We supply 10 kV networks and need a three-phase oil-immersed distribution transformer for fenced outdoor substations at ground level.
Most of these sites are remote, so every extra visit costs us more than a small saving on the unit.

1. Volume: 600 a year.
2. Rating: 315 kVA continuous, 50 Hz, 10,000 V to 400 V with a neutral, vector group Dyn11 to match the network.
3. Voltage must be adjustable by ±5% in steps of 2.5%, by one person and without opening the tank. The unit may be switched off for this.
4. Impedance 4% ±10%. It must survive a short circuit at the 400 V terminals for 2 s and a 75 kV impulse on the 10 kV side.
5. Losses at most 4,800 W in total at full load; top oil at most 60 K above the air.
6. Air from -25 to 40 °C, rain and sun. The oil must need no drying or topping up for five years.
7. Loss of oil must show at a glance, excess pressure must vent by itself, and oil samples must be possible on site.
8. Our oil plant connects by G1 threads, with a 25 mm bore for draining.
9. At most 1,500 x 950 mm on plan, 1,450 mm high and 1,500 kg with oil. It stands on four M16 anchors, 660 mm square, and is lifted by crane.
10. Terminals: M12 for 10 kV; four-hole pads, 14 mm holes at 44.45 mm, for the 400 V phases; M16 neutral; M12 earth. Cables may pull 250 N sideways on a phase terminal. At least 200 mm of air between 10 kV terminals.
11. Our workshop must be able to take out core and windings and refit them without cutting.
12. Factory cost at most 7,500 euros.

The maker should be an established transformer works with winding, core cutting, machining, fabrication and painting, and the usual suppliers of castings, forgings, mouldings, ceramics, rubber, wire and standard parts.

---

## What the oil and a short circuit demand

The line currents are 315,000/(√3 × 10,000) = 18.2 A and 455 A. At 4% impedance, a short circuit drives 455/0.04 = 11.4 kA.

The tank holds 335 litres of oil, which swells by 335 × (0.00075 − 0.000036) = 0.24 litres a kelvin more than its steel. Between a cold start at -25 °C and a hot mean of 88 °C, that is 27 litres. Where they go decides the tank.

## A tank that breathes without air

| Choice | Option | Result |
|---|---|---|
| Swelling | Conservator with air dryer | The drying agent needs visits; fails need 6 |
| | Stiff tank and radiators, gas cushion | Even if the gas stayed cool, the same peak pressure would need about 70 litres, or 150 of the 165 mm of height left. The gas warms with the oil, so it does not fit |
| | Full, sealed tank with thin fins | Chosen: the fins cool and flex |
| Limb | Round, about 176 mm | Limbs 21 mm further apart, yokes 21 mm deeper; more steel and oil |
| | Oval, 150 x 176 mm | Chosen for cost; the coils get short straights |
| Taps | On-load changer | Unneeded, and too dear for 7,500 euros |
| | Links under the cover | The tank must be opened |
| | Rotary changer, switched dead | Chosen |

There are 46 fins, 175 mm deep and 720 mm high. Their faces give 46 × 2 × 0.175 × 0.72 = 11.6 m², so 4,310 W of losses makes 372 W/m². At about 8 W/m²K the mean rise is 46 K.

Fins, cover and floor should give about 0.58 litres a kPa, an estimate still to be tested. The pressure then swings by 27/0.58 = 47 kPa. If the full tank is at nil pressure with its oil at 45 °C, the swing runs from -29 to +18 kPa. The fins carry about 6 kPa of oil head as well, so they work by about 23 kPa each way.

## Core and coils

The limb has 225 cm² gross and about 217 cm² of iron. Thirty LV turns give 231/30 = 7.7 V a turn, so the flux density is 7.7/(4.44 × 50 × 0.0217) = 1.60 T. Limbs and yokes meet in mitres, so that the flux keeps to the grain.

Each LV coil is copper foil, 380 x 0.5 mm: 455/190 = 2.4 A/mm². The HV coils use 2.24 mm wire: 10.5/3.94 = 2.7 A/mm². Aluminium of equal resistance needs 1.6 times the section. It would fit, but adds about 20 mm to each coil's radius and 80 mm to the core's length, with the tank and oil round it.

LV and HV coils lie 12 mm apart, with a paper cylinder between them. With coil builds of 21 and 30 mm over about 375 mm of height, this gap gives 4.0% reactance. With 1.2% resistance the impedance is 4.2%.

Four M12 tie rods press the coils between wooden blocks against axial forces. Sticks every 15° keep the oil ducts open and support the turns.

## Changing taps with the power off

Each phase has six contacts, 17° apart. A sprung copper ring bridges two neighbours, which gives five positions: 1,364, 1,331, 1,299, 1,267 and 1,234 turns.

The handle lifts 6 mm to free its pin, which sits 3.5 mm deep in an index plate. If the pin misses its hole, the handle stands high and the weather cap lands on it before it is screwed home. A half-set tap is therefore noticed.

## Ports, gauge and relief

A blue float stands in a sight glass above the cover and sinks from the window when oil is lost. Over it sits a spring-loaded disc: 27 N on a 31.9 mm seat (799 mm²) opens at 34 kPa. That is well above the 18 kPa of normal service. Relieved oil runs out under the hood's rim, and a surge leaves through holes in its back.

A G1 ball valve drains the tank, a plugged G1 socket fills it, and a small bleed screw gives samples.

## A cover that carries everything

Core and coils hang from the cover on four rods, so all leads are connected in the open and the whole comes out by two lugs. In the tank, two feet stand over tapered floor pins. The hangers have 4 mm of lost motion and rubber buffers, so that feet and cover both seat despite weld errors.

Twenty-eight M10 bolts clamp through a 6 mm stop bar, which limits the 8 mm gasket to 25% squeeze. The LV stems pass through a stainless insert, since plain steel closed round 455 A would heat. Flexible links keep the core's movements off the bushings.

## Materials and processes at 600 a year

| Pieces | Material | Process and what it asks |
|---|---|---|
| Fin walls | Steel HC340LA, 1.2 mm | Folded from coil, ends welded; one pitch throughout |
| Pan, cover | S235, 6 mm | Laser cut and bent; open corners |
| Rim, base, clamps | S235 | Sawn stock, drilled |
| Core | Grain-oriented steel, 0.27 mm | Sheared strip in six widths |
| Coils | Copper foil and wire | Wound from the inside out |
| Insulators | Porcelain | Turned or pressed, then fired; 3% size error needs loose bores |
| HV claws, 5,400 a year | Steel DC01 | Progressive die; one even thickness |
| LV flags, 1,800 a year | Brass CW617N | Forged with 2° draft, then machined |
| Tap base and rotor | Thermoset BMC | Moulded; drafted walls |
| Spindle, neck, valve parts | Stainless steel, brass | Turned |
| Gaskets | Nitrile rubber | Cut flat |

We buy the ball valve, plugs, bonded seals, O-rings, threaded rods, weld studs and fasteners.

## Order of assembly

1. Weld and paint the tank.
2. Stack the lower yoke and limbs, band the limbs and clamp the yoke.
3. Lower the wound coils over the limbs and wedge them.
4. Lace in the top yoke. Tighten the tie rods before the upper clamps are drawn up.
5. Fit bushings and tap changer to the cover, hang the core and connect the leads.
6. Dry, retighten, lower into the tank and bolt down.
7. Fit valves and gauge and fill. Close with the oil at 45 °C, or pump off 0.24 litres for each kelvin below it.

## Check against the brief

| Need | Verdict |
|---|---|
| 1 Volume | Processes chosen for it; the works must still show capacity for 50 a month |
| 2 Rating | Ratio met: 1,299/30 = 43.3. Dyn11 needs the HV coils wound against the LV's sense, which the model doesn't state yet. Continuous load to be tested |
| 3 Taps | Met: +5.0, +2.5, 0, -2.5, -5.0% |
| 4 Impedance | 4.2% calculated; to be tested |
| 4 Short circuit, impulse | To be tested. The HV wire carries 67 A/mm² and warms by about 60 K in 2 s; the forces on coils and tie rods must be worked out first |
| 5 Losses, oil rise | Losses estimated at 4,310 W; to be tested. Oil rise not shown: 46 K mean + 12 K to the top = 58 K, on a rough 8 W/m²K; the fins' cooling must be worked out closer, then tested |
| 6 Weather, sealed oil | To be tested by pressure cycling: the fins work at 245 MPa and yield at 340 MPa |
| 7 Level, venting, samples | Provided; the relief needs a softer spring to spare the fins, as worked out below, and is then to be set on the bench. With oil below about 21 °C the sampling port would draw air in, so the rating plate must forbid it |
| 8 Oil plant | Met: two G1 ports, DN25 drain |
| 9 Size | Met: 1,348 x 858 x 1,285 mm, and 1,361 mm long while the drain valve's lever is open |
| 9 Mass | Met on estimate: the pieces and the oil add up to 1,365 kg; weigh the first unit |
| 9 Anchors, lifting | Anchors met. If two of four hooks take 1,365 kg, 6.7 kN × 28 mm on a 15 x 36 mm section gives 58 MPa, before the slings' slant. The slings would bear on the cover's drip edge, 316 mm out against the hooks' 313, so the hooks must reach further; proof lift to be done |
| 10 Terminals, air | Met: 258 − 24 = 234 mm between the HV washers |
| 10 Cable pull | 64 MPa in the LV stem (250 N × 122 mm on M20) and 87 MPa in the HV stem (250 N × 32.5 mm on M12, pulled at its tip); soft copper yields near 70 MPa, so the LV stem must be ordered half-hard and stay so when brazed; porcelain to be tested |
| 11 Repair | Met: bolted cover, hung core |
| 12 Cost | Not costed; to be added up from quotes before release |

The fins are the weakest point. Taken as a built-in strip, a face sees 0.023 × 175²/(2 × 1.2²) = 245 MPa, above the 235 MPa at which S235 yields. Thicker sheet would not breathe enough, so the fins are folded from 1.2 mm HC340LA, with a yield of at least 340 MPa, which is as flexible and leaves 340/245 = 1.4 times in hand, for a somewhat higher price. The welds gain little from it, so a first tank made of it must still pass pressure and cycling tests before series work. At the relief's 34 kPa, plus 6 kPa of head, a face would see 425 MPa and stay bulged. This is open: before release the relief must get a softer spring, so that it opens well under 26 kPa, where the fins yield; its nuts have too little thread to slacken the present one so far.

The yoke bolt holes raise the flux density locally to about 1.8 T. The closing temperature must be respected at filling, and the live terminals depend on the site's fence.

design.py (build123d, millimetres) builds the pieces and their assembly, and ends with product, the parts list, where each made piece names the folder of its shop programs. Its other words: bodies: what moves as one, the first standing still; joins: how the copies of a body hold; joints: a tree, each at 0 in the pose drawn; after: joints that move first; holds_by: the pair that keeps a setting, or hand, or load; stops: copies that meet at the end of a range; followers: pushed along until they touch; springs: their two ends; order: each copy with the way it comes from, and how far; show: about six seconds of the product at work; comes_out: pulls right out; in_place: wound, tied or threaded where it sits; carries: the load of its use; yearly: how many are made in a year; spec: the ratings, loads, sizes and flows of such a product; tools: tool points with their payload; harnesses: wires and cables with their ends, holds and runs, cut to length; fills: oil, gas, sand, potting or vacuum in a vessel, not drawn. Part 1 of 5:

FILE: design.py
"""Sealed three-phase oil-immersed distribution transformer, 315 kVA, 10 kV / 400 V, Dyn11."""

from math import acos, asin, atan2, copysign, cos, degrees, hypot, radians, sin, sqrt, tan

from build123d import *


# ---------------------------------------------------------------- Tank
SKID_H, SKID_W, SKID_T, SKID_L = 65, 45, 5, 735
ANCHOR_PITCH, ANCHOR_HOLE, ANCHOR_FROM_HEEL = 660, 18, 20
TANK_W, TANK_L = 490, 980  # over pan and collar
PAN_T, PAN_R, PAN_H = 6, 8, 117  # the flat floor bears the oil at the relief valve's pressure
WELD_STEP = 1  # the long plates stop short of the corner, for the weld
# Fins, cover and floor breathe by 0.58 litres a kPa, and the oil swells by 0.24 litres a kelvin. The full tank is at nil pressure with its oil at 45 C:
# closed colder, it has 0.24 litres pumped off for each kelvin less. Oil at -25 C gives -29 kPa, and top oil at 100 C (88 C in the mean) +18 kPa;
# with 6 kPa of head the fins so work evenly, by about 23 kPa each way, and keep 3 of their oil way when coldest
WALL_Z, WALL_H, WALL_T = 167, 720, 1.2
SIDE_WALL_L, END_WALL_L = 908, 472
SIDE_FINS, END_FINS = 16, 7
FIN_PITCH, FIN_DEPTH, FIN_GAP, FIN_RIM, FIN_TIP_R, FIN_ROOT_R = 55, 175, 8, 2, 2.6, 2
FIN_W = FIN_GAP + 2 * WALL_T
CRIMP_H, CRIMP_RAMP = 15, 9
CRIMP_DEPTH = 1
BEAD_L, BEAD_W, BEAD_EDGE = 405, 42, 3
BEAD_DEPTH = 1
FIN_ROD_D, SIDE_ROD_L, END_ROD_L = 8, 845, 345
FIN_ROD_INSET = FIN_RIM + FIN_ROD_D / 2  # flush with the fins' ends
COLLAR_H, COLLAR_T = 75, 6
FLANGE_W, FLANGE_T = 55, 8
STOP_W, STOP_T = 25, 6  # the cover bolts clamp through this bar, which sets the gasket's squeeze
GASKET_W, GASKET_T, GASKET_INSET = 12, 8, 11
HOOK_T, HOOK_Y, HOOK_REACH, HOOK_THROAT, HOOK_TIP, HOOK_HEEL, HOOK_SEAT = 15, 470, 108, 78, 73, 33, 40  # out from the collar
HOOK_BACK_Z, HOOK_THROAT_Z, HOOK_TIP_Z = -17, -31, -73  # under the flange
FLOOR_PIN_D, FLOOR_PIN_H, FLOOR_PIN_X, FLOOR_PIN_TIP, FLOOR_PIN_LEAD = 16, 25, 165, 8, 10
DRAIN_Z, SOCKET_D, SOCKET_L, DRAIN_CAP_R = 117, 32, 20, 5
SOCKET_SPIGOT, SOCKET_RECESS = 26, 27
DRAIN_THREAD, DRAIN_CAP_THREAD, DRAIN_SPINDLE_THREAD, DRAIN_BORE = 20, 24, 14, 8
DRAIN_START, DRAIN_SEAT, DRAIN_SHOULDER, DRAIN_BODY_END, NOZZLE_END, DRAIN_END = 6, 26, 32, 48, 68, 78  # from the pan's end
DRAIN_FLATS, DRAIN_CAP_GRIP = 30, 12  # for the spanner
NOZZLE_D, NOZZLE_BORE, NOZZLE_FLATS, NOZZLE_HEX, BLEED_D, BLEED_Z = 9, 5, 16, (51, 58), 4, 31
PIPE_THREAD, PIPE_PITCH, PIPE_BORE = 33.25, 2.309, 25  # G1 to ISO 228, DN25: the ports for an oil plant
NIPPLE_Z, NIPPLE_D, NIPPLE_SPIGOT, NIPPLE_L, NIPPLE_THREAD_L = 92, 35, 30, 50, 20
VALVE_Z, VALVE_L, VALVE_FLATS, VALVE_SOCKET, VALVE_D, BALL_D = 35, 84, 41, 18, 48, 40  # ball valve, from the pan's end
VALVE_NECK_D, VALVE_NECK_H, VALVE_STEM, LEVER_L, LEVER_W, LEVER_T = 20, 38, 10, 110, 20, 4
PLUG_THREAD_L, PLUG_FLATS, PLUG_H, PORT_EDGE = 16, 41, 12, 0.3
BONDED_RING, BONDED_LIP, BONDED_WEB = (36.9, 42.8, 2.5), (33.9, 3.1), (30.3, 0.5)  # bonded seal G1: steel ring, rubber lip and centring web
EARTH_X, EARTH_BOSS_D, EARTH_BOSS_L = -150, 30, 20
BOND_BOSS_D, BOND_BOSS_L = 20, 15
BOND_ON_COLLAR, BOND_ON_COVER, BOND_L = (232, 914), (-240, 348), 245  # the lead that earths the cover, at (y, z) and (x, y)
BOND_UNDER_COVER_Y, BOND_ON_CLAMP_Y, FRAME_BOND_L = -450, -420, 205  # the lead that earths the clamps and the core
PLATE_Z, PLATE_W, PLATE_H, PLATE_T, HOLDER_T = 720, 160, 110, 1, 2  # rating plate
PLATE_RIVETS, RIVET_HOLE, HOLDER_MARGIN = (140, 90), 3.2, 10

# ---------------------------------------------------------------- Cover
COVER_Z, COVER_T = 965, 6  # top face
COVER_W, COVER_L = 590, 1080  # between the bends
SKIRT_ANGLE, SKIRT_R, SKIRT_L = 62, 8, 18
BOLT_W, BOLT_L, BOLTS_ACROSS, BOLTS_ALONG, BOLT_HOLE = 554, 1044, 6, 10, 12
LUG_Y, LUG_W, LUG_T, LUG_EYE_Z, LUG_EYE = 415, 58, 10, 38, 28  # the far lug stands opposite the near one, so that the core lifts plumb
RIB_L, RIB_T, RIB_H = 260, 8, 30  # under each lug
STIFFENER_L, STIFFENER_H = 450, 40  # across the middle
INSERT_W, INSERT_R, INSERT_GAP = 110, 12, 0.1  # non-magnetic plate round the LV bushings
POCKET_AT, POCKET_D, POCKET_BORE, POCKET_DEPTH, POCKET_FLOOR = (60, 437), 22, 15, 110, 8
POCKET_HEAD, POCKET_H, POCKET_TOP, POCKET_THREAD, POCKET_CAP_GRIP = 32, 20, 34, 27, 13
FILL_AT, FILL_D, FILL_H, FILL_SPIGOT = (30, 216), 45, 15, 40  # filling socket
BOSS_D, BOSS_H = 32, 30  # hanger bosses
SEAL_T, SEAL_GAP = 5, 4  # flat gaskets, free and squeezed
THIN_SEAL_T, THIN_SEAL_GAP, SEAL_STRETCH = 2, 1.6, 0.025
SEAL_BAND, SEAL_TONGUE = 10, 6  # widths of the bushings' flange gaskets

# ---------------------------------------------------------------- Bushings, heights from the cover's top
HV_X, HV_PITCH = 165, 258
HV_HOLE, HV_STEM, CLAW_CIRCLE = 74, 12, 123  # bushing 12 kV 250 A
HV_SHED_D, HV_BODY_D, HV_FLANGE_D, HV_SHANK_D = 120, 68, 104, 70
HV_SHED_Z, HV_SHED_PITCH, HV_FLANGE_TOP, HV_TOP = 75, 41, 27, 192
HV_SHEDS, HV_SHED_T, HV_SHED_RISE, HV_CROWN_RISE, HV_COLLAR_D, HV_NECK_D = 3, 8, 19, 27, 74, 38
HV_CAP_D, HV_CAP_TOP, HV_SEAL_T, HV_SEAL_GAP = 56, 217, 10, 8
HV_STEM_TOP = 264
HV_BOTTOM, HV_STEM_BOTTOM, HV_LEAD_STUD = -100, -118, 8
HV_BORE, HV_GUIDE_L, HV_TAIL_D, HV_TAPER_Z = 18, 20, 52, -15
FIRED_PLAY = 2  # porcelain strays 3% in the kiln
KEY_DEPTH, HV_KEY_W, HV_KEY_L, HV_KEY_R = 6, 22, 36, 4  # a slot in the porcelain keeps the stem from turning
CLAW_H, CLAW_W, CLAW_STUD_L, CLAW_ANGLES = 41, 22, 55, (-60, 60, 180)
CLAW_T, CLAW_R, CLAW_HOLE, CLAW_TOP = 3, 1.5, 11, (-14, 9)  # the top runs from nose to back
CLAW_BACK_R, CLAW_BACK_ANGLE, CLAW_BACK_L, CLAW_BACK_W = 5, 96, 31, 15.5
CLAW_NOSE, CLAW_SHOULDER, CLAW_THROAT_X, CLAW_HEEL_X = (-22, 34), (17, 32), 3, (7, 13)  # corners of the cheeks
LV_X, LV_PITCH, NEUTRAL_Y = -160, 165, -289
LV_HOLE, LV_STEM, LV_SHED_D, LV_CAP_D, LV_PALM_W = 45, 20, 89, 51, 40  # bushing 1 kV 630 A
N_HOLE, N_STEM, N_SHED_D, N_CAP_D, N_PALM_W = 36, 16, 72, 47, 30
LV_TOP, LV_CAP_H, LV_STEM_TOP, N_STEM_TOP = 58, 26, 170, 143
LV_FOOT_Z, LV_WAIST_Z, LV_SHED_Z, LV_NECK_Z = 16, 30, (37, 44), 55
CUSHION_T, INNER_H, INNER_RIM, INNER_SOCKET = 2, 45, 13, 16  # board washer and porcelain under the cover
LV_SPIGOT_L = 20
FLAG_Z, BARREL_D, BARREL_H, EAR_L, EAR_W, FLAG_SLIT = 124, 36, 51, 37, 22, 3
FLAG_BOLT_X, FLAG_BOLT_Z, FLAG_BOLT_HOLE = -26, (12, 39), 11
FLAG_DRAFT, FLAG_STOCK, FLAG_FILLET, BRIDGE_H = 2, 1, 2, 9
PAD, PAD_T, PAD_X, PAD_Z, PAD_NECK = 76, 12, 14, 61, 40
PAD_HOLE, PAD_PITCH = 14.25, 44.45  # NEMA four-hole pad

# ---------------------------------------------------------------- Oil gauge and relief valve, heights from the cover's top
GAUGE_AT, GAUGE_TURN = (-160, 382), -58
TUBE_D, TUBE_T, TUBE_TOP = 45, 2.5, 299
WINDOW, WINDOW_R, WINDOW_Z = 26, 3, 202
HOOD_D, HOOD_H, HOOD_T, HOOD_TOP, HOOD_DRAFT, HOOD_RIBS = 52, 45, 2, 320, 0.5, 6
HOOD_RIM_D, HOOD_RIM_H = 53, 10
HOOD_SCREW_ANGLES, HOOD_HOLE, HOOD_SLEEVE, TUBE_HOLE = (135, 225), 6.5, (4.3, 6, 4), 4.5
SPILL_D, SPILL_Z, SPILL_ANGLES = 14, 309, (150, 210)  # in the hood's back
GAUGE_BORE, GAUGE_PORT, GAUGE_RECESS, GAUGE_FOOT_D, GAUGE_CIRCLE, GAUGE_HOLE = 26, 40, 52, 88, 68, 9
GAUGE_SEAT_D, GAUGE_SEAT_T, GAUGE_FLANGE_TOP, GAUGE_FLOOR, WEEP_Z = 92, 10, 20, 30, 32
TUBE_FLANGE_T, TUBE_FLANGE_PLAY = 5, 0.5
GLASS_D, GLASS_T, GLASS_END_PLAY, GLASS_SEAL, GLASS_LEAD = 38, 2, 0.7, (30, 2.5), (0.5, 1.5)
NOSE_L, NOSE_LEAD, NOSE_PLAY, NOSE_SEAL_Z, NOSE_GROOVE_D, NOSE_GROOVE_W = 13, 4.5, 0.5, 5, 30.1, 3.4  # an O-ring seals in each end of the glass
FLOAT_D, FLOAT_H, FLOAT_Z = 21, 56, 168
FLOAT_SPAN, FLOAT_RIB_D, FLOAT_WEB, FLOAT_HORN, FLOAT_DRAFT = 32.4, 5.5, 5, 8, 0.5
HOUSING_Z, HOUSING_TOP, HOUSING_TAP, CHAMBER_Z = 240, 301, 6.5, 263.5
WEB_Z, WEB_T, WEB_GUIDE, WEB_HUB, SPOKE_W, PORT_D, PORT_R = 290, 7, 7, 11, 7, 31, 3
THROAT_D, LIP_W, LIP_H, LIP_BITE = 31.5, 0.4, 1.5, 0.2  # the relief valve's seat
DISC_D, DISC_T, RELIEF_LIFT = 36, 3, 6
RELIEF_SPRING = dict(wire=1.1, outer=11.5, active_coils=10, free_length=47.5, fitted_length=24)  # its nuts are set on the bench to open at 33 to 35 kPa
FILLER_Z, FILLER_THREAD, FILLER_SEAT, FILLER_HOLE = 253, 16, 17, 23
FILLER_START, FILLER_HEX, FILLER_L, FILLER_FLATS, FILLER_BORE, FILLER_CAP_GRIP = -8, (6, 12), 24, 22, 9, 10
FILLER_RELIEF = 2  # the short form, so that the thread bears through the whole wall of the housing

# ---------------------------------------------------------------- Tap changer, heights from the cover's top
TAP_AT, TAP_CAP_D, TAP_CAP_TOP, TAP_CAP_R = (0, -53), 90, 79, 7
TAP_CAP_THREAD, TAP_CAP_PITCH, TAP_CAP_RELIEF, TAP_CAP_T = 82, 2, 23, 3
TAP_CAP_BORE, TAP_CAP_PLAY = 66, 0.5  # of the shoulder over the handle
TAP_STEP, TAP_POSITIONS = 17, 5  # degrees for each 2.5%
NECK_D, NECK_FLATS, NECK_TOP, NECK_BOTTOM, NECK_THREAD_Z = 30, 27, 21, -18, -3
NECK_FLANGE_D, NECK_FLANGE_FLATS, NECK_FLANGE_T = 49, 45, 3
RING_NUT_D, RING_NUT_FLANGE, RING_NUT_H, RING_NUT_TAP = 98, 4, 16, 9
INDEX_D, INDEX_R, INDEX_SCREW_R, INDEX_HOLE, PIN_D, STOP_PIN_D, STOP_PIN_L, EARTHING_SCREW_L = 76, 32, 22, 4.5, 4, 5, 20, 12
TICK_R, TICK_W, TICK_DEPTH = (35, 37.5), 0.2, 0.3
SPINDLE_D, SPINDLE_END_D, SPINDLE_FLATS, SPINDLE_TOP, SPINDLE_BOTTOM = 16, 12, 10, 58, -42
SPINDLE_SEALS_Z, CROSS_PIN_Z, SPINDLE_TAP, SPINDLE_PLAY = (-6, 6), -31, 12, 0.06
HANDLE_Z, HANDLE_W, HANDLE_LIFT, HANDLE_SEAT, HANDLE_HUB, HANDLE_BORE, HANDLE_PIN = 25, 10, 6, 36, 24, 17, 8.5
HANDLE_TAIL, HANDLE_POINTER, RETAINER_BORE, RETAINER_D, RETAINER_T, PIN_L, CROSS_PIN_L = 38, (35, 38), 6.6, 22, 2, 16, 24
HANDLE_SPRING = dict(wire=1.2, outer=16, active_coils=4, free_length=28, fitted_length=SPINDLE_TOP - HANDLE_SEAT)
DECK_D, DECK_TOP, DECK_T = 160, -62, 8  # ring that carries the fixed contacts
BELL_R, BELL_T, VENT_D, VENT_Z = (24, 54), 6, 5, -23  # its bell, inside at top and bottom
CONTACT_R, CONTACT_D, CONTACT_H, CONTACT_Z = 68, 12, 18, -80
CONTACT_SHANK, CONTACT_STUD, CONTACT_KEY, CONTACT_KEY_DEPTH, CONTACT_HOLE = 6, 22, 5, 3, (6.2, 6.4)
ROLLER_D, ROLLER_T, ROLLER_H, ROLLER_GROOVE, ROLLER_GROOVE_W = 40, 2, 12, 0.8, 3  # contact rings; they climb a contact at 23 degrees
ROLLER_IN, ROLLER_OUT = 2, 1  # their radial travel
PLUNGER_D, PLUNGER_GUIDE, NIB_D, NIB_L, PLUNGER_VENT = 7, 15.5, 2.8, 2, 2
HUB_D, DRIVE_PLATE_D, DRIVE_PLATE_TOP, DRIVE_PLATE_T, POST_W, POST_DRAFT, ROTOR_END_PLAY = 28, 118, -87, 5, 16, 0.6, 0.5
CONTACT_SPRING = dict(wire=0.8, outer=6.4, active_coils=5, free_length=14, fitted_length=10.5)

# ---------------------------------------------------------------- Core and coils
PACKETS = ((150, 75), (135, 112), (120, 134), (100, 154), (80, 168), (65, 176))  # strip width, stack over both sides
OVAL = 36  # limbs and coils are two half rounds, so far apart; radii count from their centres
LAMINATION, LIMB_PITCH, WINDOW_H = 0.27, 306, 440
LAP_STEPS, LAP_STEP, LAP_BOOK = 5, 3, 2  # step-lap joints: each two sheets lie 3 further on, five times over
TURN_VOLTS, LV_AMPS, PHASE_AMPS = 7.7, 455, 10.5  # 1.60 T in 217 cm2 of iron
LIMB_BANDS_Z, LIMB_BAND_W, LIMB_BAND_T = (-180, -60, 60, 180), 30, 0.5
WEDGE_W, WEDGE_T, STAY_T, WEDGE_NOSE = 60, 4.6, 3.5, (0.6, 10)  # the coils go over the banded limbs with 3 of room all round, and are then wedged
COIL_H, HV_H, WRAP_R, WRAP_FLAT = 410, 370, (81, 82.9), 74  # barrier and edge rings stand 20 beyond the HV turns
LV_R, CYLINDER_R, HV_INNER_R, HV_OUTER_R = (83, 104), (112.1, 115.9), (116, 127.5), (131.65, 146)  # 12 from LV to HV; bond lines of 0.1
LV_DUCT_R = (92, 95.1)  # after the fifteenth turn
LV_TURNS, LV_FOIL, FOIL_MARGIN = 30, 0.5, 15
HV_WIRE, LAYER_TURNS, HV_LAYERS, LAYER_PAPER = 2.24, 152, (4, 5), 0.5  # 2.36 over the enamel; with its paper a layer builds 2.86
TAP_TURN, FINISH_TURN = {2: 16, 3: 48, 4: 81, 5: 85, 6: 117, 7: 150}, 152  # pitches down the last layer, which is broken between taps 4 and 5
LV_DUCT, MAIN_DUCT, HV_DUCT, STICK_W, MAIN_STICK_W = 3, 8, 4, 6, 8
STICK_STEP = 15  # degrees; a taut turn sinks less than 0.8 between two sticks
START_ANGLE, START_HOLE = -STICK_STEP / 2, 7
END_RING_T, END_RING_R, END_RING_GAP, OIL_SLOT_R, OIL_SLOT_W = 10, 150, 40, (88, 138), 12
SHIELD_X, SHIELD_W, SHIELD_T = (-136, -181), 76, 3
BLOCK_L, BLOCK_W, BLOCK_AT = 45, 40, (116, 60)
BARRIER_W, BARRIER_T = 200, 3  # glued to the middle coil's end rings, 3 clear of the outer coils'
CLAMP_L, CLAMP_W, CLAMP_T, LOWER_CLAMP_H, UPPER_CLAMP_H = 890, 50, 8, 120, 90
LINER_T, LINER_L, LINER_W, LINER_NOTCH, PAD_BOARD = 2, 680, 70, (26, 32), 2
FOOT_L, FOOT_W, FOOT_T, FOOT_HOLE, FOOT_SINK = 380, 60, 12, 19, 28
ROD_X, CROSS_ROD_Y, HANGER_Y = 118, 420, 375
CROSS_ROD_L, TIE_ROD_L, HANGER_L = 260, 570, 200
CROSS_ROD_HOLE, TIE_ROD_HOLE, HANGER_HOLE, FOOT_SCREW_HOLE = 17.5, 13.5, 18, 13.5
HANGER_PLAY, BUFFER_D, BUFFER_BORE, BUFFER_L, BUFFER_GAP = 4, 30, 17, 30, 25  # core and cover both seat in a tank that is 3 too deep or too shallow
YOKE_BOLT_Y, YOKE_BOLT_L, SLEEVE_D, SLEEVE_HOLE = 190, 240, 14, 14.5  # insulated M10 studs through the yokes
PRESS_TRAVEL, FIBRE_WASHER_D = 4, 40  # the upper clamps slide so far past those studs, as the tie rods press the coils
STRAP_W, STRAP_DROP, STRAP_END, STRAP_HOLE = 20, 40, 12, 9
BAR_W, BAR_T, BAR_EDGE, BAR_R, BAR_HOLE, BAR_END, BAR_PITCH = 30, 6, 2, 7.5, 11, 15, 30  # bar end 30
START_X, START_Z = (-93.95, -158), (689, 743)  # faces toward the core; underside of the run and top
FINISH_X, FINISH_Z = (-OVAL / 2 - LV_R[1], -196), (677, 803)
PALM_END_Z, LINK_BOW, LINK_R, LINK_FOIL, JOGGLE = 843, 25, 9, 0.2, 10  # a link's bow fills the room between bar and palm; the riser's joggle in degrees
BRACE_X, BRACE_W, BRACE_T, BRACE_R, BRACE_SCREW_Y, BRACE_PLAY = (-100, -222), 80, 8, 8, 28, 2
CLEAT_X, CLEAT_L, CLEAT_T, KEEPER_W, CLEAT_SCREW_Y, KEEPER_SCREW_Y = (100, 178), 180, 18, 35, 30, 35
LINE_LEAD_Y, LINE_GROOVE, TAP_GROOVE = 70, 5, 13
CLEAT_HOLE, CLEAT_HOLE_DEPTH, DOWEL_D, DOWEL_HOLE, DOWEL_X = 9, 34, 18, 18.25, -20
RAILS_Y, RAIL_W, RAIL_T, RAIL_POST_H = (-330, 165, 330), 30, 12, 50  # across the top yoke

# ---------------------------------------------------------------- Paper-covered HV leads and their free lengths
TAP_ORDER, TAP_SPACING = (4, 5, 3, 6, 2, 7), 15
TAIL_L = 1300  # start, taps and finish as they are led out in winding; each is cut to length at its terminal
BANDS_Z, LEAD_STANDOFF, LEAD_SLACK = (340, 240, 140), 3, 1  # tapes round the coil, under which the leads run up from their turns
CONTACT_TAILS, COIL_TAILS = ((125, 100, 85), (120, 95, 75)), (145, 140, 135, 135, 133, 143)  # at the contacts from the outer pair inward
TAP_TRUNKS = ((170, 101, 180), (170,), (101, 190, 101, 180))  # from the fork by the tapes to the cleat
TAPE_OVER_X, TAPES_BESIDE_X = -80, (0, 100)  # on the rails
START_TAIL, START_LEADS, FINISH_TAIL, FINISH_LEADS, LONG_LINK = 125, (210, 185, 160), 150, (290, 250, 260), (125, 197, 140)
LINK_TAPES = ((3, -30), (2, 80), (2, -60))  # keeper, and place along it
START_BOWS = (((27, -20, 60),), ((27, -55, 70),), ())  # from the cleat: where a coil's start passes outside its tap leads
LONG_LINK_BOW = (24, -175, 120)  # from the middle cleat: where the long link passes outside the short one

# ---------------------------------------------------------------- Sizes that follow
FLOOR_Z = SKID_H + PAN_T
COVER_UNDER = COVER_Z - COVER_T
RIM_TOP = COVER_UNDER - STOP_T
RIM_UNDER = RIM_TOP - FLANGE_T
MOUTH_W, MOUTH_L = TANK_W - 2 * COLLAR_T, TANK_L - 2 * COLLAR_T
TIP_X, TIP_Y = TANK_W / 2 + WALL_T + FIN_DEPTH, TANK_L / 2 + WALL_T + FIN_DEPTH
SIDE_BOLTS_Y = [BOLT_L * (i / (BOLTS_ALONG - 1) - 0.5) for i in range(BOLTS_ALONG)]
END_BOLTS_X = [BOLT_W * (i / (BOLTS_ACROSS - 1) - 0.5) for i in range(1, BOLTS_ACROSS - 1)]
SIDES = (-1, 1)
COVER_BOLTS = [(s * BOLT_W / 2, y) for s in SIDES for y in SIDE_BOLTS_Y] + [(x, s * BOLT_L / 2) for s in SIDES for x in END_BOLTS_X]
PHASES = (-1, 0, 1)
DRAIN_CAP_Z = DRAIN_SHOULDER + THIN_SEAL_GAP
INSERT_L, INSERT_Y = LV_PITCH - NEUTRAL_Y + INSERT_W, (LV_PITCH + NEUTRAL_Y) / 2
LV_CAP_TOP = LV_TOP + SEAL_GAP + LV_CAP_H
HV_THREAD_Z, LV_THREAD_Z = HV_CAP_TOP - 6, LV_CAP_TOP - 6  # the stems are plain in their seals
INNER_TOP = -COVER_T - CUSHION_T
INNER_BOTTOM = INNER_TOP - INNER_H
LV_STEM_BOTTOM = INNER_BOTTOM - 3
TUBE_BORE = TUBE_D - 2 * TUBE_T
SPIGOT_R = TUBE_BORE / 2 - 0.1
TUBE_Z = GAUGE_FLANGE_TOP + TUBE_FLANGE_T
GLASS_L = HOUSING_Z - GAUGE_FLOOR - GLASS_END_PLAY
HOOD_SCREW_Z = WEB_Z + WEB_T / 2
DISC_Z = HOUSING_TOP + LIP_H - LIP_BITE + THIN_SEAL_T
RELIEF_SEAT_Z = WEB_Z - RELIEF_SPRING["fitted_length"]
RELIEF_THREAD_Z = (RELIEF_SEAT_Z - 11, RELIEF_SEAT_Z + 5)
NECK_SHOULDER = -COVER_T - SEAL_GAP
HANDLE_H = SPINDLE_TOP - HANDLE_LIFT - HANDLE_Z
TAP_SWING = TAP_STEP * (TAP_POSITIONS - 1) / 2
TAP_ANGLES = [k * TAP_STEP - TAP_SWING for k in range(TAP_POSITIONS)]
TAP_SECTORS = (-120, 0, 120)
CONTACT_ANGLES = [sector + TAP_STEP * (i - TAP_POSITIONS / 2) for sector in TAP_SECTORS for i in range(TAP_POSITIONS + 1)]
STOP_ANGLE = TAP_SWING + degrees(asin((HANDLE_W + STOP_PIN_D) / 2 / INDEX_R))
ROLLER_X = CONTACT_R * cos(radians(TAP_STEP / 2)) - sqrt(((ROLLER_D + CONTACT_D) / 2) ** 2 - (CONTACT_R * sin(radians(TAP_STEP / 2))) ** 2)
ROLLER_BORE = ROLLER_D - 2 * ROLLER_T
POST_X = (ROLLER_X + ROLLER_OUT - ROLLER_BORE / 2, ROLLER_X - ROLLER_IN + sqrt(ROLLER_BORE**2 - POST_W**2) / 2)  # its back and its corners stop the ring
SPRING_X = POST_X[1] - PLUNGER_GUIDE - CONTACT_SPRING["fitted_length"]
CORE_W, CORE_T = PACKETS[0][0], PACKETS[-1][1]
LIMB_L = WINDOW_H + CORE_W  # between the yokes' middles
LOWER_CLAMP_Z = FLOOR_Z + PAD_BOARD + FOOT_T
LOWER_YOKE_Z = LOWER_CLAMP_Z + PAD_BOARD + CORE_W / 2
UPPER_YOKE_Z = LOWER_YOKE_Z + LIMB_L
CORE_Z = LOWER_YOKE_Z + LIMB_L / 2
COIL_Z, COIL_TOP = CORE_Z - COIL_H / 2, CORE_Z + COIL_H / 2
EDGE_RING_H = (COIL_H - HV_H) / 2
HV_TURNS = (HV_LAYERS[0] * LAYER_TURNS, HV_LAYERS[1] * LAYER_TURNS - TAP_TURN[5] + TAP_TURN[4])  # 1,364, 1,331, 1,299, 1,267 and 1,234 on the five taps
BAR_CORNER = (LV_R[1] + BAR_T - BAR_EDGE, BAR_W / 2 - BAR_EDGE)  # centre of the finish bar's round edge
BULGE_ANGLE = degrees(atan2(BAR_CORNER[1], BAR_CORNER[0]) + acos((LV_R[1] - BAR_EDGE) / hypot(*BAR_CORNER)))
CLAMP_X = CORE_T / 2 + LINER_T
SLEEVE_L = 2 * (CLAMP_X + CLAMP_T) - 1
LOWER_CLAMP_TOP = LOWER_CLAMP_Z + LOWER_CLAMP_H
BLOCK_H = COIL_Z - END_RING_T - LOWER_CLAMP_TOP
UPPER_CLAMP_Z = COIL_TOP + END_RING_T + BLOCK_H
UPPER_CLAMP_TOP = UPPER_CLAMP_Z + UPPER_CLAMP_H
CLEAT_Z = UPPER_CLAMP_Z + CLAMP_T
STAR_Z = START_Z[1] - BAR_END
LOWER_LAP_Z = (FINISH_Z[1] - BAR_END - BAR_PITCH, FINISH_Z[1] - BAR_END)
UPPER_LAP_Z = (PALM_END_Z + BAR_END, PALM_END_Z + BAR_END + BAR_PITCH)
LAP_L = BAR_PITCH + 2 * BAR_END
LINK_X, LINK_Z, LINK_SPAN = FINISH_X[1] - BAR_T, (FINISH_Z[1] + PALM_END_Z) / 2, PALM_END_Z - FINISH_Z[1]
STAR_X = START_X[1] - BAR_T
RISER_L = LIMB_PITCH - LV_PITCH + BAR_W
LV_REACH, N_REACH = LV_X - FINISH_X[1], LV_X - STAR_X + 2 * BAR_T  # from stem to palm

# ---------------------------------------------------------------- Standard parts, by thread size
COARSE = {4: 0.7, 6: 1, 8: 1.25, 10: 1.5, 12: 1.75, 16: 2, 20: 2.5}
FINE = 1.5  # pitch of the fittings' threads
EDGE, POINT = 0.5, 0.3  # chamfer of turned edges and mouths; a drill's point, of its diameter
FLATS = {6: 10, 8: 13, 10: 16, 12: 18, 16: 24, 20: 30}
HEAD_H = {6: 4, 8: 5.3, 10: 6.4, 12: 7.5}  # ISO 4017
NUT_H = {6: 5.2, 8: 6.8, 10: 8.4, 12: 10.8, 16: 14.8}  # ISO 4032
THIN_H = {6: 3, 8: 4, 10: 5, 12: 6, 16: 8, 20: 10}  # ISO 4035
WASHER_D = {6: (6.4, 12), 8: (8.4, 16), 10: (10.5, 20), 12: (13, 24), 16: (17, 30), 20: (21, 37)}  # ISO 7089
WASHER_T = {6: 1.6, 8: 1.6, 10: 2, 12: 2.5, 16: 3, 20: 3}
LOCK_D = {6: (6.1, 11.8), 8: (8.1, 14.8), 10: (10.2, 18.1), 12: (12.2, 21.1)}  # DIN 127 B
LOCK_T = {6: 1.6, 8: 2, 10: 2.2, 12: 2.5}
CONICAL = {8: (8.4, 18, 2), 10: (10.5, 23, 2.5)}  # DIN 6796, pressed flat
LARGE_WASHER = (11, 34, 3)  # DIN 440 M10
BOTH_T = {size: WASHER_T[size] + LOCK_T[size] for size in LOCK_T}

UP = (Align.CENTER, Align.CENTER, Align.MIN)
DOWN = (Align.CENTER, Align.CENTER, Align.MAX)


# ================================================================ Sketches and shared shapes
def outline(points, plane=Plane.XY):
    """A face through (u, v) corners; a third number rounds that corner, or chamfers it if negative."""
    with BuildSketch() as sketch:
        turn = sum(a[0] * b[1] - b[0] * a[1] for a, b in zip(points, [*points[1:], points[0]]))
        Polygon(*[p[:2] for p in (points if turn > 0 else points[::-1])], align=None)
        for u, v, size in (p for p in points if len(p) == 3):
            (fillet if size > 0 else chamfer)(sketch.vertices().sort_by_distance((u, v, 0))[0], abs(size))
    return plane * sketch.sketch.face()


def mirrored(half):
    """The corners of an outline that is symmetric about u = 0."""
    return half + [(-p[0], *p[1:]) for p in half[::-1] if p[0]]


def half_section(points):
    """The (r, z) section of a round piece."""
    return outline(points, Plane.XZ)


def male_thread(size, pitch, tip, shoulder, relief_w=None):
    """From the chamfered tip to the DIN 76 relief at the shoulder, which is two pitches wide unless given."""
    r, depth, way = size / 2, 0.8 * pitch, copysign(1, shoulder - tip)
    relief = shoulder - way * (relief_w or 2 * pitch)
    return [(r - depth, tip), (r, tip + way * depth), (r, relief), (r - depth, relief), (r - depth, shoulder)]


def female_thread(size, pitch, mouth, floor):
    """From the chamfered mouth to the DIN 76 relief at the floor."""
    r, relief = size / 2, floor - copysign(2.5 * pitch, floor - mouth)
    return [(r, mouth, -EDGE), (r, relief), (r + 0.25, relief), (r + 0.25, floor)]


def drill_point(diameter, floor, way):
    return [(diameter / 2, floor), (0, floor + way * POINT * diameter)]


def hex_corners(flats, low, high):
    """What turns the corners of a hexagon off at 30 degrees."""
    face, corner = 0.49 * flats, 0.6 * flats
    rise = (corner - face) * tan(radians(30))
    return [(face, low), (corner, low + rise), (corner, high - rise), (face, high)]


def keyed(diameter, flats, z=0):
    """A circle with two flats that face along y."""
    with BuildSketch(Plane.XY.offset(z)) as sketch:
        Circle(diameter / 2)
        Rectangle(2 * diameter, flats, mode=Mode.INTERSECT)
    return sketch.sketch


def hexagon(flats, z=0):
    with BuildSketch(Plane.XY.offset(z)) as sketch:
        RegularPolygon(flats / 2, 6, major_radius=False)
    return sketch.sketch


def polar(radius, angle, z=0):
    return (radius * cos(radians(angle)), radius * sin(radians(angle)), z)


def round_piece(section):
    with BuildPart() as part:
        revolve(half_section(section), Axis.Z)
    return part.part


def hex_piece(flats, section):
    """Turned from hexagon bar."""
    with BuildPart() as part:
        revolve(half_section(section), Axis.Z)
        extrude(hexagon(flats), max(abs(p[1]) for p in section) + 1, both=True, mode=Mode.INTERSECT)
    return part.part


def tapped_hole(size, depth):
    """The room of a blind thread, from its mouth toward -z."""
    core = size - COARSE[size]
    return round_piece([(0, 0), (size / 2, 0), (size / 2, -depth), (core / 2, -depth), *drill_point(core, -depth - 2 * COARSE[size], -1)])


def tapped_boss(thread, diameter, length):
    return round_piece([(thread / 2, 0, -EDGE), (diameter / 2, 0, -EDGE), (diameter / 2, length, -EDGE), (thread / 2, length, -EDGE)])


def ring(bore, outside, height):
    with BuildPart() as part:
        with BuildSketch():
            Circle(outside / 2)
            Circle(bore / 2, mode=Mode.SUBTRACT)
        extrude(amount=height)
    return part.part


def snug_seal(shank, outside, thickness=SEAL_T):
    """Cut a little small, so that it stays on its shank."""
    return ring(round(2 * (1 - SEAL_STRETCH) * shank) / 2, outside, thickness)


def flange_gasket(shank, outside):
    """A band narrow enough for claws or stem to squeeze; three tongues centre it on the shank."""
    with BuildPart() as part:
        with PolarLocations(outside / 2 - SEAL_BAND / 2, 3):
            Box((outside - SEAL_BAND - (1 - SEAL_STRETCH) * shank) / 2, SEAL_TONGUE, SEAL_T, align=(Align.MAX, Align.CENTER, Align.MIN))
        add(ring(outside - 2 * SEAL_BAND, outside, SEAL_T))
    return part.part


def flat(length, width, thickness, holes=(), hole=0, corner=0):
    """A bar or plate that lies on z = 0."""
    with BuildPart() as part:
        with BuildSketch() as sketch:
            Rectangle(length, width)
            if corner:
                fillet(sketch.vertices(), corner)
            if holes:
                with Locations(*holes):
                    Circle(hole / 2, mode=Mode.SUBTRACT)
        extrude(amount=thickness)
    return part.part


def rod(diameter, bottom, top, edge=0.6):
    with BuildPart() as part:
        with Locations((0, 0, bottom)):
            Cylinder(diameter / 2, top - bottom, align=UP)
        if edge:
            chamfer(part.edges().filter_by(GeomType.CIRCLE), edge)
    return part.part


def hex_blank(size, height):
    """A hexagon with its corners turned off at both faces."""
    r, edge = FLATS[size] / 2, 0.062 * FLATS[size]
    with BuildPart() as part:
        extrude(hexagon(FLATS[size]), height)
        revolve(half_section([(0, 0), (0.99 * r, 0), (1.16 * r, edge), (1.16 * r, height - edge), (0.99 * r, height), (0, height)]), Axis.Z, mode=Mode.INTERSECT)
    return part.part


def make_bolt(size, length):
    with BuildPart() as part:
        add(hex_blank(size, HEAD_H[size]))
        Cylinder(size / 2, length, align=DOWN)
        chamfer(part.edges().sort_by(Axis.Z)[0], 0.6)
    return part.part


def make_nut(size, heights=NUT_H):
    with BuildPart() as part:
        add(hex_blank(size, heights[size]))
        Hole(size / 2)
    return part.part


def make_washer(size):
    return ring(*WASHER_D[size], WASHER_T[size])


def make_lock_washer(size):
    """Pressed flat."""
    with BuildPart() as part:
        add(ring(*LOCK_D[size], LOCK_T[size]))
        Box(2 * size, 1, size, align=(Align.MIN, Align.CENTER, Align.MIN), mode=Mode.SUBTRACT)
    return part.part


def make_weld_stud(size, length):
    """ISO 13918, with the collar that the arc leaves."""
    with BuildPart() as part:
        add(rod(size, 0, length))
        Cylinder(0.625 * size, 3, align=UP)
    return part.part


def make_pan_screw(length):
    """ISO 7045 M4."""
    with BuildPart() as part:
        revolve(half_section([(0, -length), (1.5, -length), (2, 0.5 - length), (2, 0), (4, 0), (4, 3.1, 1.7), (0, 3.1)]), Axis.Z)
        with Locations((0, 0, 3.1)):
            Box(4, 0.9, 3.4, mode=Mode.SUBTRACT)
            Box(0.9, 4, 3.4, mode=Mode.SUBTRACT)
    return part.part


def make_set_screw():
    """ISO 4029 M6, standing on its cup point."""
    with BuildPart() as part:
        add(round_piece([(0, 0.8), (1.3, 0), (1.5, 0), (3, 1.5), (3, EARTHING_SCREW_L, -EDGE), (0, EARTHING_SCREW_L)]))
        extrude(hexagon(3, EARTHING_SCREW_L), -3.5, mode=Mode.SUBTRACT)
    return part.part


def make_rivet():
    grip = PLATE_T + HOLDER_T
    with BuildPart() as part:
        revolve(half_section([(0, 1.8), (2.6, 1.8, 1.7), (2.6, 0), (1.5, 0), (1.5, -grip), (2.6, -grip), (2.6, -grip - 1.8, 1.7), (0, -grip - 1.8)]), Axis.Z)
    return part.part


def make_o_ring(bore, cord):
    with BuildPart() as part:
        Torus((bore + cord) / 2, cord / 2)
    return part.part


def make_clip():
    """DIN 6799, groove 12."""
    with BuildPart() as part:
        add(ring(12, 23, 1.3))
        Box(12, 10.2, 4, align=(Align.MIN, Align.CENTER, Align.CENTER), mode=Mode.SUBTRACT)
    return part.part


def make_spring(spring):
    return ring(spring["outer"] - 2 * spring["wire"], spring["outer"], spring["fitted_length"])


def channel(height, width, wall, length):
    """Rolled channel along y; the web stands on the origin and the flanges point to +x."""
    with BuildPart() as part:
        section = [(0, 0), (width, 0), (width, wall), (wall, wall), (wall, height - wall), (width, height - wall), (width, height), (0, height)]
        extrude(outline(section, Plane.XZ), length / 2, both=True)
    return part.part


# ================================================================ Tank
def make_base_channel():
    with BuildPart() as part:
        add(channel(SKID_H, SKID_W, SKID_T, SKID_L))
        with Locations(*[(ANCHOR_FROM_HEEL, s * ANCHOR_PITCH / 2, 0) for s in SIDES]):
            Cylinder(ANCHOR_HOLE / 2, SKID_T, align=UP, mode=Mode.SUBTRACT)
    return part.part


def make_pan():
    out, inside = TANK_W / 2, TANK_W / 2 - PAN_T
    with BuildPart() as part:
        section = mirrored([(out, 0, PAN_R + PAN_T), (out, PAN_H), (inside, PAN_H), (inside, PAN_T, PAN_R)])
        extrude(outline(section, Plane.XZ), TANK_L / 2 - WELD_STEP, both=True)
    return part.part


def pan_end(port_z, spigot):
    inside = TANK_W / 2 - PAN_T
    with BuildPart() as part:
        extrude(outline([(-inside, PAN_H), (-inside, PAN_T, PAN_R), (inside, PAN_T, PAN_R), (inside, PAN_H)], Plane.XZ), PAN_T / 2, both=True)
        with Locations(Plane.XZ * Pos(0, port_z - SKID_H)):
            Hole(spigot / 2 + 0.25)
    return part.part


def make_pan_end():
    return pan_end(NIPPLE_Z, NIPPLE_SPIGOT)


def make_drain_end():
    return pan_end(DRAIN_Z, SOCKET_SPIGOT)


def fin_body(inset):
    """One fin, from the wall's inner face outward: its skin, or with an inset of one sheet the oil in it."""
    half, depth = FIN_W / 2 - inset, WALL_T + FIN_DEPTH - inset
    low, high = FIN_RIM, WALL_H - FIN_RIM
    with BuildPart() as part:
        extrude(outline([(-half, 0), (half, 0), (half, depth, FIN_TIP_R - inset), (-half, depth, FIN_TIP_R - inset)]), WALL_H)
        # Crimped and welded ends
        side = [(half - CRIMP_DEPTH, low + inset), (half - CRIMP_DEPTH, low + CRIMP_H), (half + CRIMP_DEPTH, low + CRIMP_H + 2 * CRIMP_RAMP),
                (half + CRIMP_DEPTH, high - CRIMP_H - 2 * CRIMP_RAMP), (half - CRIMP_DEPTH, high - CRIMP_H), (half - CRIMP_DEPTH, high - inset)]
        extrude(outline(mirrored(side), Plane.XZ), 2 * depth, both=True, mode=Mode.INTERSECT)
        # The roots blend into the wall
        foot, floor, crimp = FIN_W / 2 + FIN_ROOT_R + EDGE, WALL_T - inset, low + CRIMP_H + CRIMP_RAMP + inset
        root = [(foot, floor - WALL_T), (foot, floor), (half, floor, FIN_ROOT_R + inset), (half, FIN_W)]
        extrude(outline(mirrored(root), Plane.XY.offset(crimp)), WALL_H - 2 * crimp)
        # A stiffening bead in each face
        for s in SIDES:
            with BuildSketch(Plane((s * half, FIN_DEPTH / 2, WALL_H / 2), x_dir=(0, 0, 1), z_dir=(-s, 0, 0))):
                SlotOverall(BEAD_L, BEAD_W)
            extrude(amount=BEAD_DEPTH, taper=degrees(asin(BEAD_EDGE / hypot(BEAD_EDGE, BEAD_DEPTH))), mode=Mode.SUBTRACT)
    return part.part


def fin_wall(length, count):
    skin, oil = fin_body(0), fin_body(WALL_T)
    with BuildPart() as part:
        Box(length, WALL_T, WALL_H, align=(Align.CENTER, Align.MIN, Align.MIN))
        with GridLocations(FIN_PITCH, 0, count, 1):
            add(skin)
            add(oil, mode=Mode.SUBTRACT)
    return part.part


def make_side_fin_wall():
    return fin_wall(SIDE_WALL_L, SIDE_FINS)


def make_end_fin_wall():
    return fin_wall(END_WALL_L, END_FINS)


def make_corner_strip():
    # The end wall's margin, bent round the corner, is a strip of its own
    a, b, t = (TANK_W - END_WALL_L) / 2, (TANK_L - SIDE_WALL_L) / 2, WALL_T
    with BuildPart() as part:
        extrude(outline([(-a, 0), (0, 0, t), (0, -b), (t, -b), (t, t, 2 * t), (-a, t)]), WALL_H / 2, both=True)
    return part.part


def make_side_fin_rod():
    return rod(FIN_ROD_D, -SIDE_ROD_L / 2, SIDE_ROD_L / 2, edge=0)


def make_end_fin_rod():
    return rod(FIN_ROD_D, -END_ROD_L / 2, END_ROD_L / 2, edge=0)


def make_side_collar():
    return flat(COLLAR_T, TANK_L - 2 * WELD_STEP, COLLAR_H)


def make_end_collar():
    return flat(MOUTH_W, COLLAR_T, COLLAR_H)


def make_side_flange():
    x = (BOLT_W - MOUTH_W - FLANGE_W) / 2
    return flat(FLANGE_W, MOUTH_L + 2 * FLANGE_W, FLANGE_T, [(x, y) for y in SIDE_BOLTS_Y], BOLT_HOLE)


def make_end_flange():
    y = (BOLT_L - MOUTH_L - FLANGE_W) / 2
    return flat(MOUTH_W, FLANGE_W, FLANGE_T, [(x, y) for x in END_BOLTS_X], BOLT_HOLE)


def make_side_stop_bar():
    return flat(STOP_W, BOLT_L + STOP_W, STOP_T, [(0, y) for y in SIDE_BOLTS_Y], BOLT_HOLE)


def make_end_stop_bar():
    return flat(BOLT_W - STOP_W, STOP_W, STOP_T, [(x, 0) for x in END_BOLTS_X], BOLT_HOLE)


def make_lifting_hook():
    """The origin lies in the corner between collar and flange."""
    root = WALL_Z + WALL_H + 1 - RIM_UNDER
    with BuildPart() as part:
        shape = [(0, 0), (0, root), (HOOK_HEEL, root, 20), (HOOK_THROAT, HOOK_THROAT_Z, 8), (HOOK_TIP, HOOK_TIP_Z, 10), (HOOK_REACH, HOOK_TIP_Z, 22),
                 (HOOK_REACH, HOOK_BACK_Z, 31), (HOOK_SEAT, HOOK_BACK_Z, 6), (HOOK_SEAT, 0)]
        extrude(outline(shape, Plane.XZ), HOOK_T / 2, both=True)
    return part.part


def make_floor_pin():
    r = FLOOR_PIN_D / 2
    with BuildPart() as part:
        revolve(half_section([(0, 0), (r, 0), (r, FLOOR_PIN_H - FLOOR_PIN_LEAD), (FLOOR_PIN_TIP / 2, FLOOR_PIN_H), (0, FLOOR_PIN_H)]), Axis.Z)
    return part.part


def make_earth_boss():
    return tapped_boss(12, EARTH_BOSS_D, EARTH_BOSS_L)  # earth terminal M12


def make_bond_boss():
    return tapped_boss(8, BOND_BOSS_D, BOND_BOSS_L)


RIVETS = [(a * PLATE_RIVETS[0] / 2, b * PLATE_RIVETS[1] / 2) for a in SIDES for b in SIDES]


def make_plate_holder():
    return flat(PLATE_W + 2 * HOLDER_MARGIN, PLATE_H + 2 * HOLDER_MARGIN, HOLDER_T, RIVETS, RIVET_HOLE, corner=5)


def make_rating_plate():
    return flat(PLATE_W, PLATE_H, PLATE_T, RIVETS, RIVET_HOLE, corner=4)


def make_cover_gasket():
    width, length = MOUTH_W + 2 * GASKET_INSET, MOUTH_L + 2 * GASKET_INSET
    with BuildPart() as part:
        with BuildSketch():
            RectangleRounded(width + 2 * GASKET_W, length + 2 * GASKET_W, GASKET_W + 4)
            RectangleRounded(width, length, 4, mode=Mode.SUBTRACT)
        extrude(amount=GASKET_T)
    return part.part


# ================================================================ Ports for draining, filling and filtering, along z from their plate
def make_valve_nipple():
    bore, spigot, r, shoulder = PIPE_BORE / 2, NIPPLE_SPIGOT / 2, NIPPLE_D / 2, NIPPLE_L - NIPPLE_THREAD_L
    return round_piece([(bore, -PAN_T), (spigot, -PAN_T, -EDGE), (spigot, 0), (r, 0), (r, shoulder),
                        *male_thread(PIPE_THREAD, PIPE_PITCH, NIPPLE_L, shoulder)[::-1], (bore, NIPPLE_L)])


BALL = Plane((0, 0, VALVE_L / 2), x_dir=(-1, 0, 0), z_dir=(0, -1, 0))  # z along the stem, x along the shut lever


def make_ball_valve():
    with BuildPart() as part:
        extrude(hexagon(VALVE_FLATS), VALVE_L)
        with Locations(BALL.origin):
            Cylinder(VALVE_D / 2, VALVE_L - 2 * VALVE_SOCKET)
        with Locations(BALL):
            Cylinder(VALVE_NECK_D / 2, VALVE_NECK_H, align=UP)
            Sphere(BALL_D / 2 + 0.05, mode=Mode.SUBTRACT)
            Cylinder(VALVE_STEM / 2 + 0.05, VALVE_NECK_H, align=UP, mode=Mode.SUBTRACT)
        Hole(PIPE_BORE / 2)
        with Locations((0, 0, 0), (0, 0, VALVE_L)):
            Cylinder(PIPE_THREAD / 2, 2 * VALVE_SOCKET, mode=Mode.SUBTRACT)
    return part.part

def make_ball_valve_lever():
    """Ball, stem and lever, shut."""
    with BuildPart() as part:
        with Locations(BALL):
            Sphere(BALL_D / 2)
            Cylinder(VALVE_STEM / 2, VALVE_NECK_H + 2 * LEVER_T, align=UP)
            Cylinder(PIPE_BORE / 2, BALL_D, rotation=(0, 90, 0), mode=Mode.SUBTRACT)
        with BuildSketch(BALL.offset(VALVE_NECK_H + EDGE)):
            with Locations((LEVER_L / 2, 0)):
                SlotCenterToCenter(LEVER_L, LEVER_W)
        extrude(amount=LEVER_T)
    return part.part


def make_fill_socket():
    bore, spigot, r = PIPE_THREAD / 2, FILL_SPIGOT / 2, FILL_D / 2
    return round_piece([(bore, -COVER_T, -EDGE), (spigot, -COVER_T, -EDGE), (spigot, 0), (r, 0), (r, FILL_H, -EDGE), (bore, FILL_H, -PORT_EDGE)])


def make_oil_plug():
    """Its head stands on z = 0."""
    return hex_piece(PLUG_FLATS, [(0, -PLUG_THREAD_L), *male_thread(PIPE_THREAD, PIPE_PITCH, -PLUG_THREAD_L, 0, 3), *hex_corners(PLUG_FLATS, 0, PLUG_H), (0, PLUG_H)])


def make_plug_seal_ring():
    """The plug is tightened on this steel ring, which sets the lip's squeeze and backs it."""
    return ring(*BONDED_RING)


def make_plug_seal_lip():
    """Vulcanised into the ring; its web lies captive in the thread's relief, and centres it."""
    outside, _, thickness = BONDED_RING
    with BuildPart() as part:
        for bore, height in (BONDED_LIP, BONDED_WEB):
            add(Pos(0, 0, (thickness - height) / 2) * ring(bore, outside, height))
    return part.part


# ================================================================ Sampling drain, along z from the pan's end
def make_drain_socket():
    """The spigot centres it for welding; the recess limits the gasket's squeeze."""
    bore, spigot, r, recess, seat = DRAIN_THREAD / 2, SOCKET_SPIGOT / 2, SOCKET_D / 2, SOCKET_RECESS / 2, SOCKET_L - THIN_SEAL_GAP
    return round_piece([(bore, -PAN_T, -EDGE), (spigot, -PAN_T, -EDGE), (spigot, 0), (r, 0), (r, SOCKET_L, -EDGE),
                        (recess, SOCKET_L), (recess, seat), (bore, seat, -EDGE)])


def make_drain_gasket():
    return ring(DRAIN_THREAD, SOCKET_RECESS - 1, THIN_SEAL_T)


def make_drain_body():
    thread, core, bore = DRAIN_SPINDLE_THREAD / 2, (DRAIN_SPINDLE_THREAD - FINE) / 2, DRAIN_BORE / 2
    return hex_piece(DRAIN_FLATS, [
        *male_thread(DRAIN_THREAD, FINE, DRAIN_START, SOCKET_L), *hex_corners(DRAIN_FLATS, SOCKET_L, DRAIN_SHOULDER),
        *male_thread(DRAIN_CAP_THREAD, FINE, DRAIN_BODY_END, DRAIN_SHOULDER)[::-1],
        (thread, DRAIN_BODY_END, -EDGE), (thread, BLEED_Z), (core, BLEED_Z), (core, DRAIN_SEAT), (bore, DRAIN_SEAT), (bore, DRAIN_START, -EDGE)])


def make_drain_spindle():
    """A bleed screw: backed off its seat, it lets oil through the cross hole and out of the nozzle."""
    seat, nozzle, start = DRAIN_BORE / 2, NOZZLE_D / 2, BLEED_Z + BLEED_D
    with BuildPart() as part:
        add(hex_piece(NOZZLE_FLATS, [
            (0, DRAIN_SEAT - 2), (seat - 2, DRAIN_SEAT - 2), (seat + 1, DRAIN_SEAT + 1), (seat + 1, start),
            *male_thread(DRAIN_SPINDLE_THREAD, FINE, start, NOZZLE_HEX[0]), *hex_corners(NOZZLE_FLATS, *NOZZLE_HEX),
            (nozzle, NOZZLE_HEX[1]), (nozzle, NOZZLE_END, -EDGE), (NOZZLE_BORE / 2, NOZZLE_END, -EDGE), *drill_point(NOZZLE_BORE, BLEED_Z - 3, -1)]))
        with Locations(Plane.XZ * Pos(0, BLEED_Z)):
            Hole(BLEED_D / 2)
    return part.part


def make_drain_cap_gasket():
    """Lies captive in the thread's relief."""
    return ring(DRAIN_CAP_THREAD - 1, DRAIN_FLATS - 1, THIN_SEAL_T)


def make_drain_cap():
    r, thread, core = SOCKET_D / 2, DRAIN_CAP_THREAD / 2, (DRAIN_CAP_THREAD - FINE) / 2
    with BuildPart() as part:
        add(round_piece([(thread, DRAIN_CAP_Z, -EDGE), (r, DRAIN_CAP_Z, -EDGE), (r, DRAIN_END, DRAIN_CAP_R), (0, DRAIN_END),
                         *drill_point(NOZZLE_D + 3, NOZZLE_END + 2, 1)[::-1], (NOZZLE_D / 2 + 1.5, NOZZLE_HEX[1] + 3), (core, NOZZLE_HEX[1] + 3),
                         (core, NOZZLE_HEX[0]), (thread, NOZZLE_HEX[0])]))
        with Locations(*[(0, s * (DRAIN_FLATS + r) / 2, DRAIN_CAP_Z) for s in SIDES]):
            Box(2 * r, r, DRAIN_CAP_GRIP, align=UP, mode=Mode.SUBTRACT)
    return part.part


# ================================================================ Cover
GAUGE_HOLES = [polar(GAUGE_CIRCLE / 2, angle) for angle in (0, 120, 240)]


def skirt_section(half, plane):
    """The cover across two opposite drip edges."""
    a = radians(SKIRT_ANGLE)

    def face(radius, z):
        lead = radius * tan(a / 2)
        return [(half + lead, z, radius), (half + lead + (lead + SKIRT_L) * cos(a), z - (lead + SKIRT_L) * sin(a))]

    right = face(SKIRT_R + COVER_T, 0) + face(SKIRT_R, -COVER_T)[::-1]
    return outline(mirrored(right), plane)
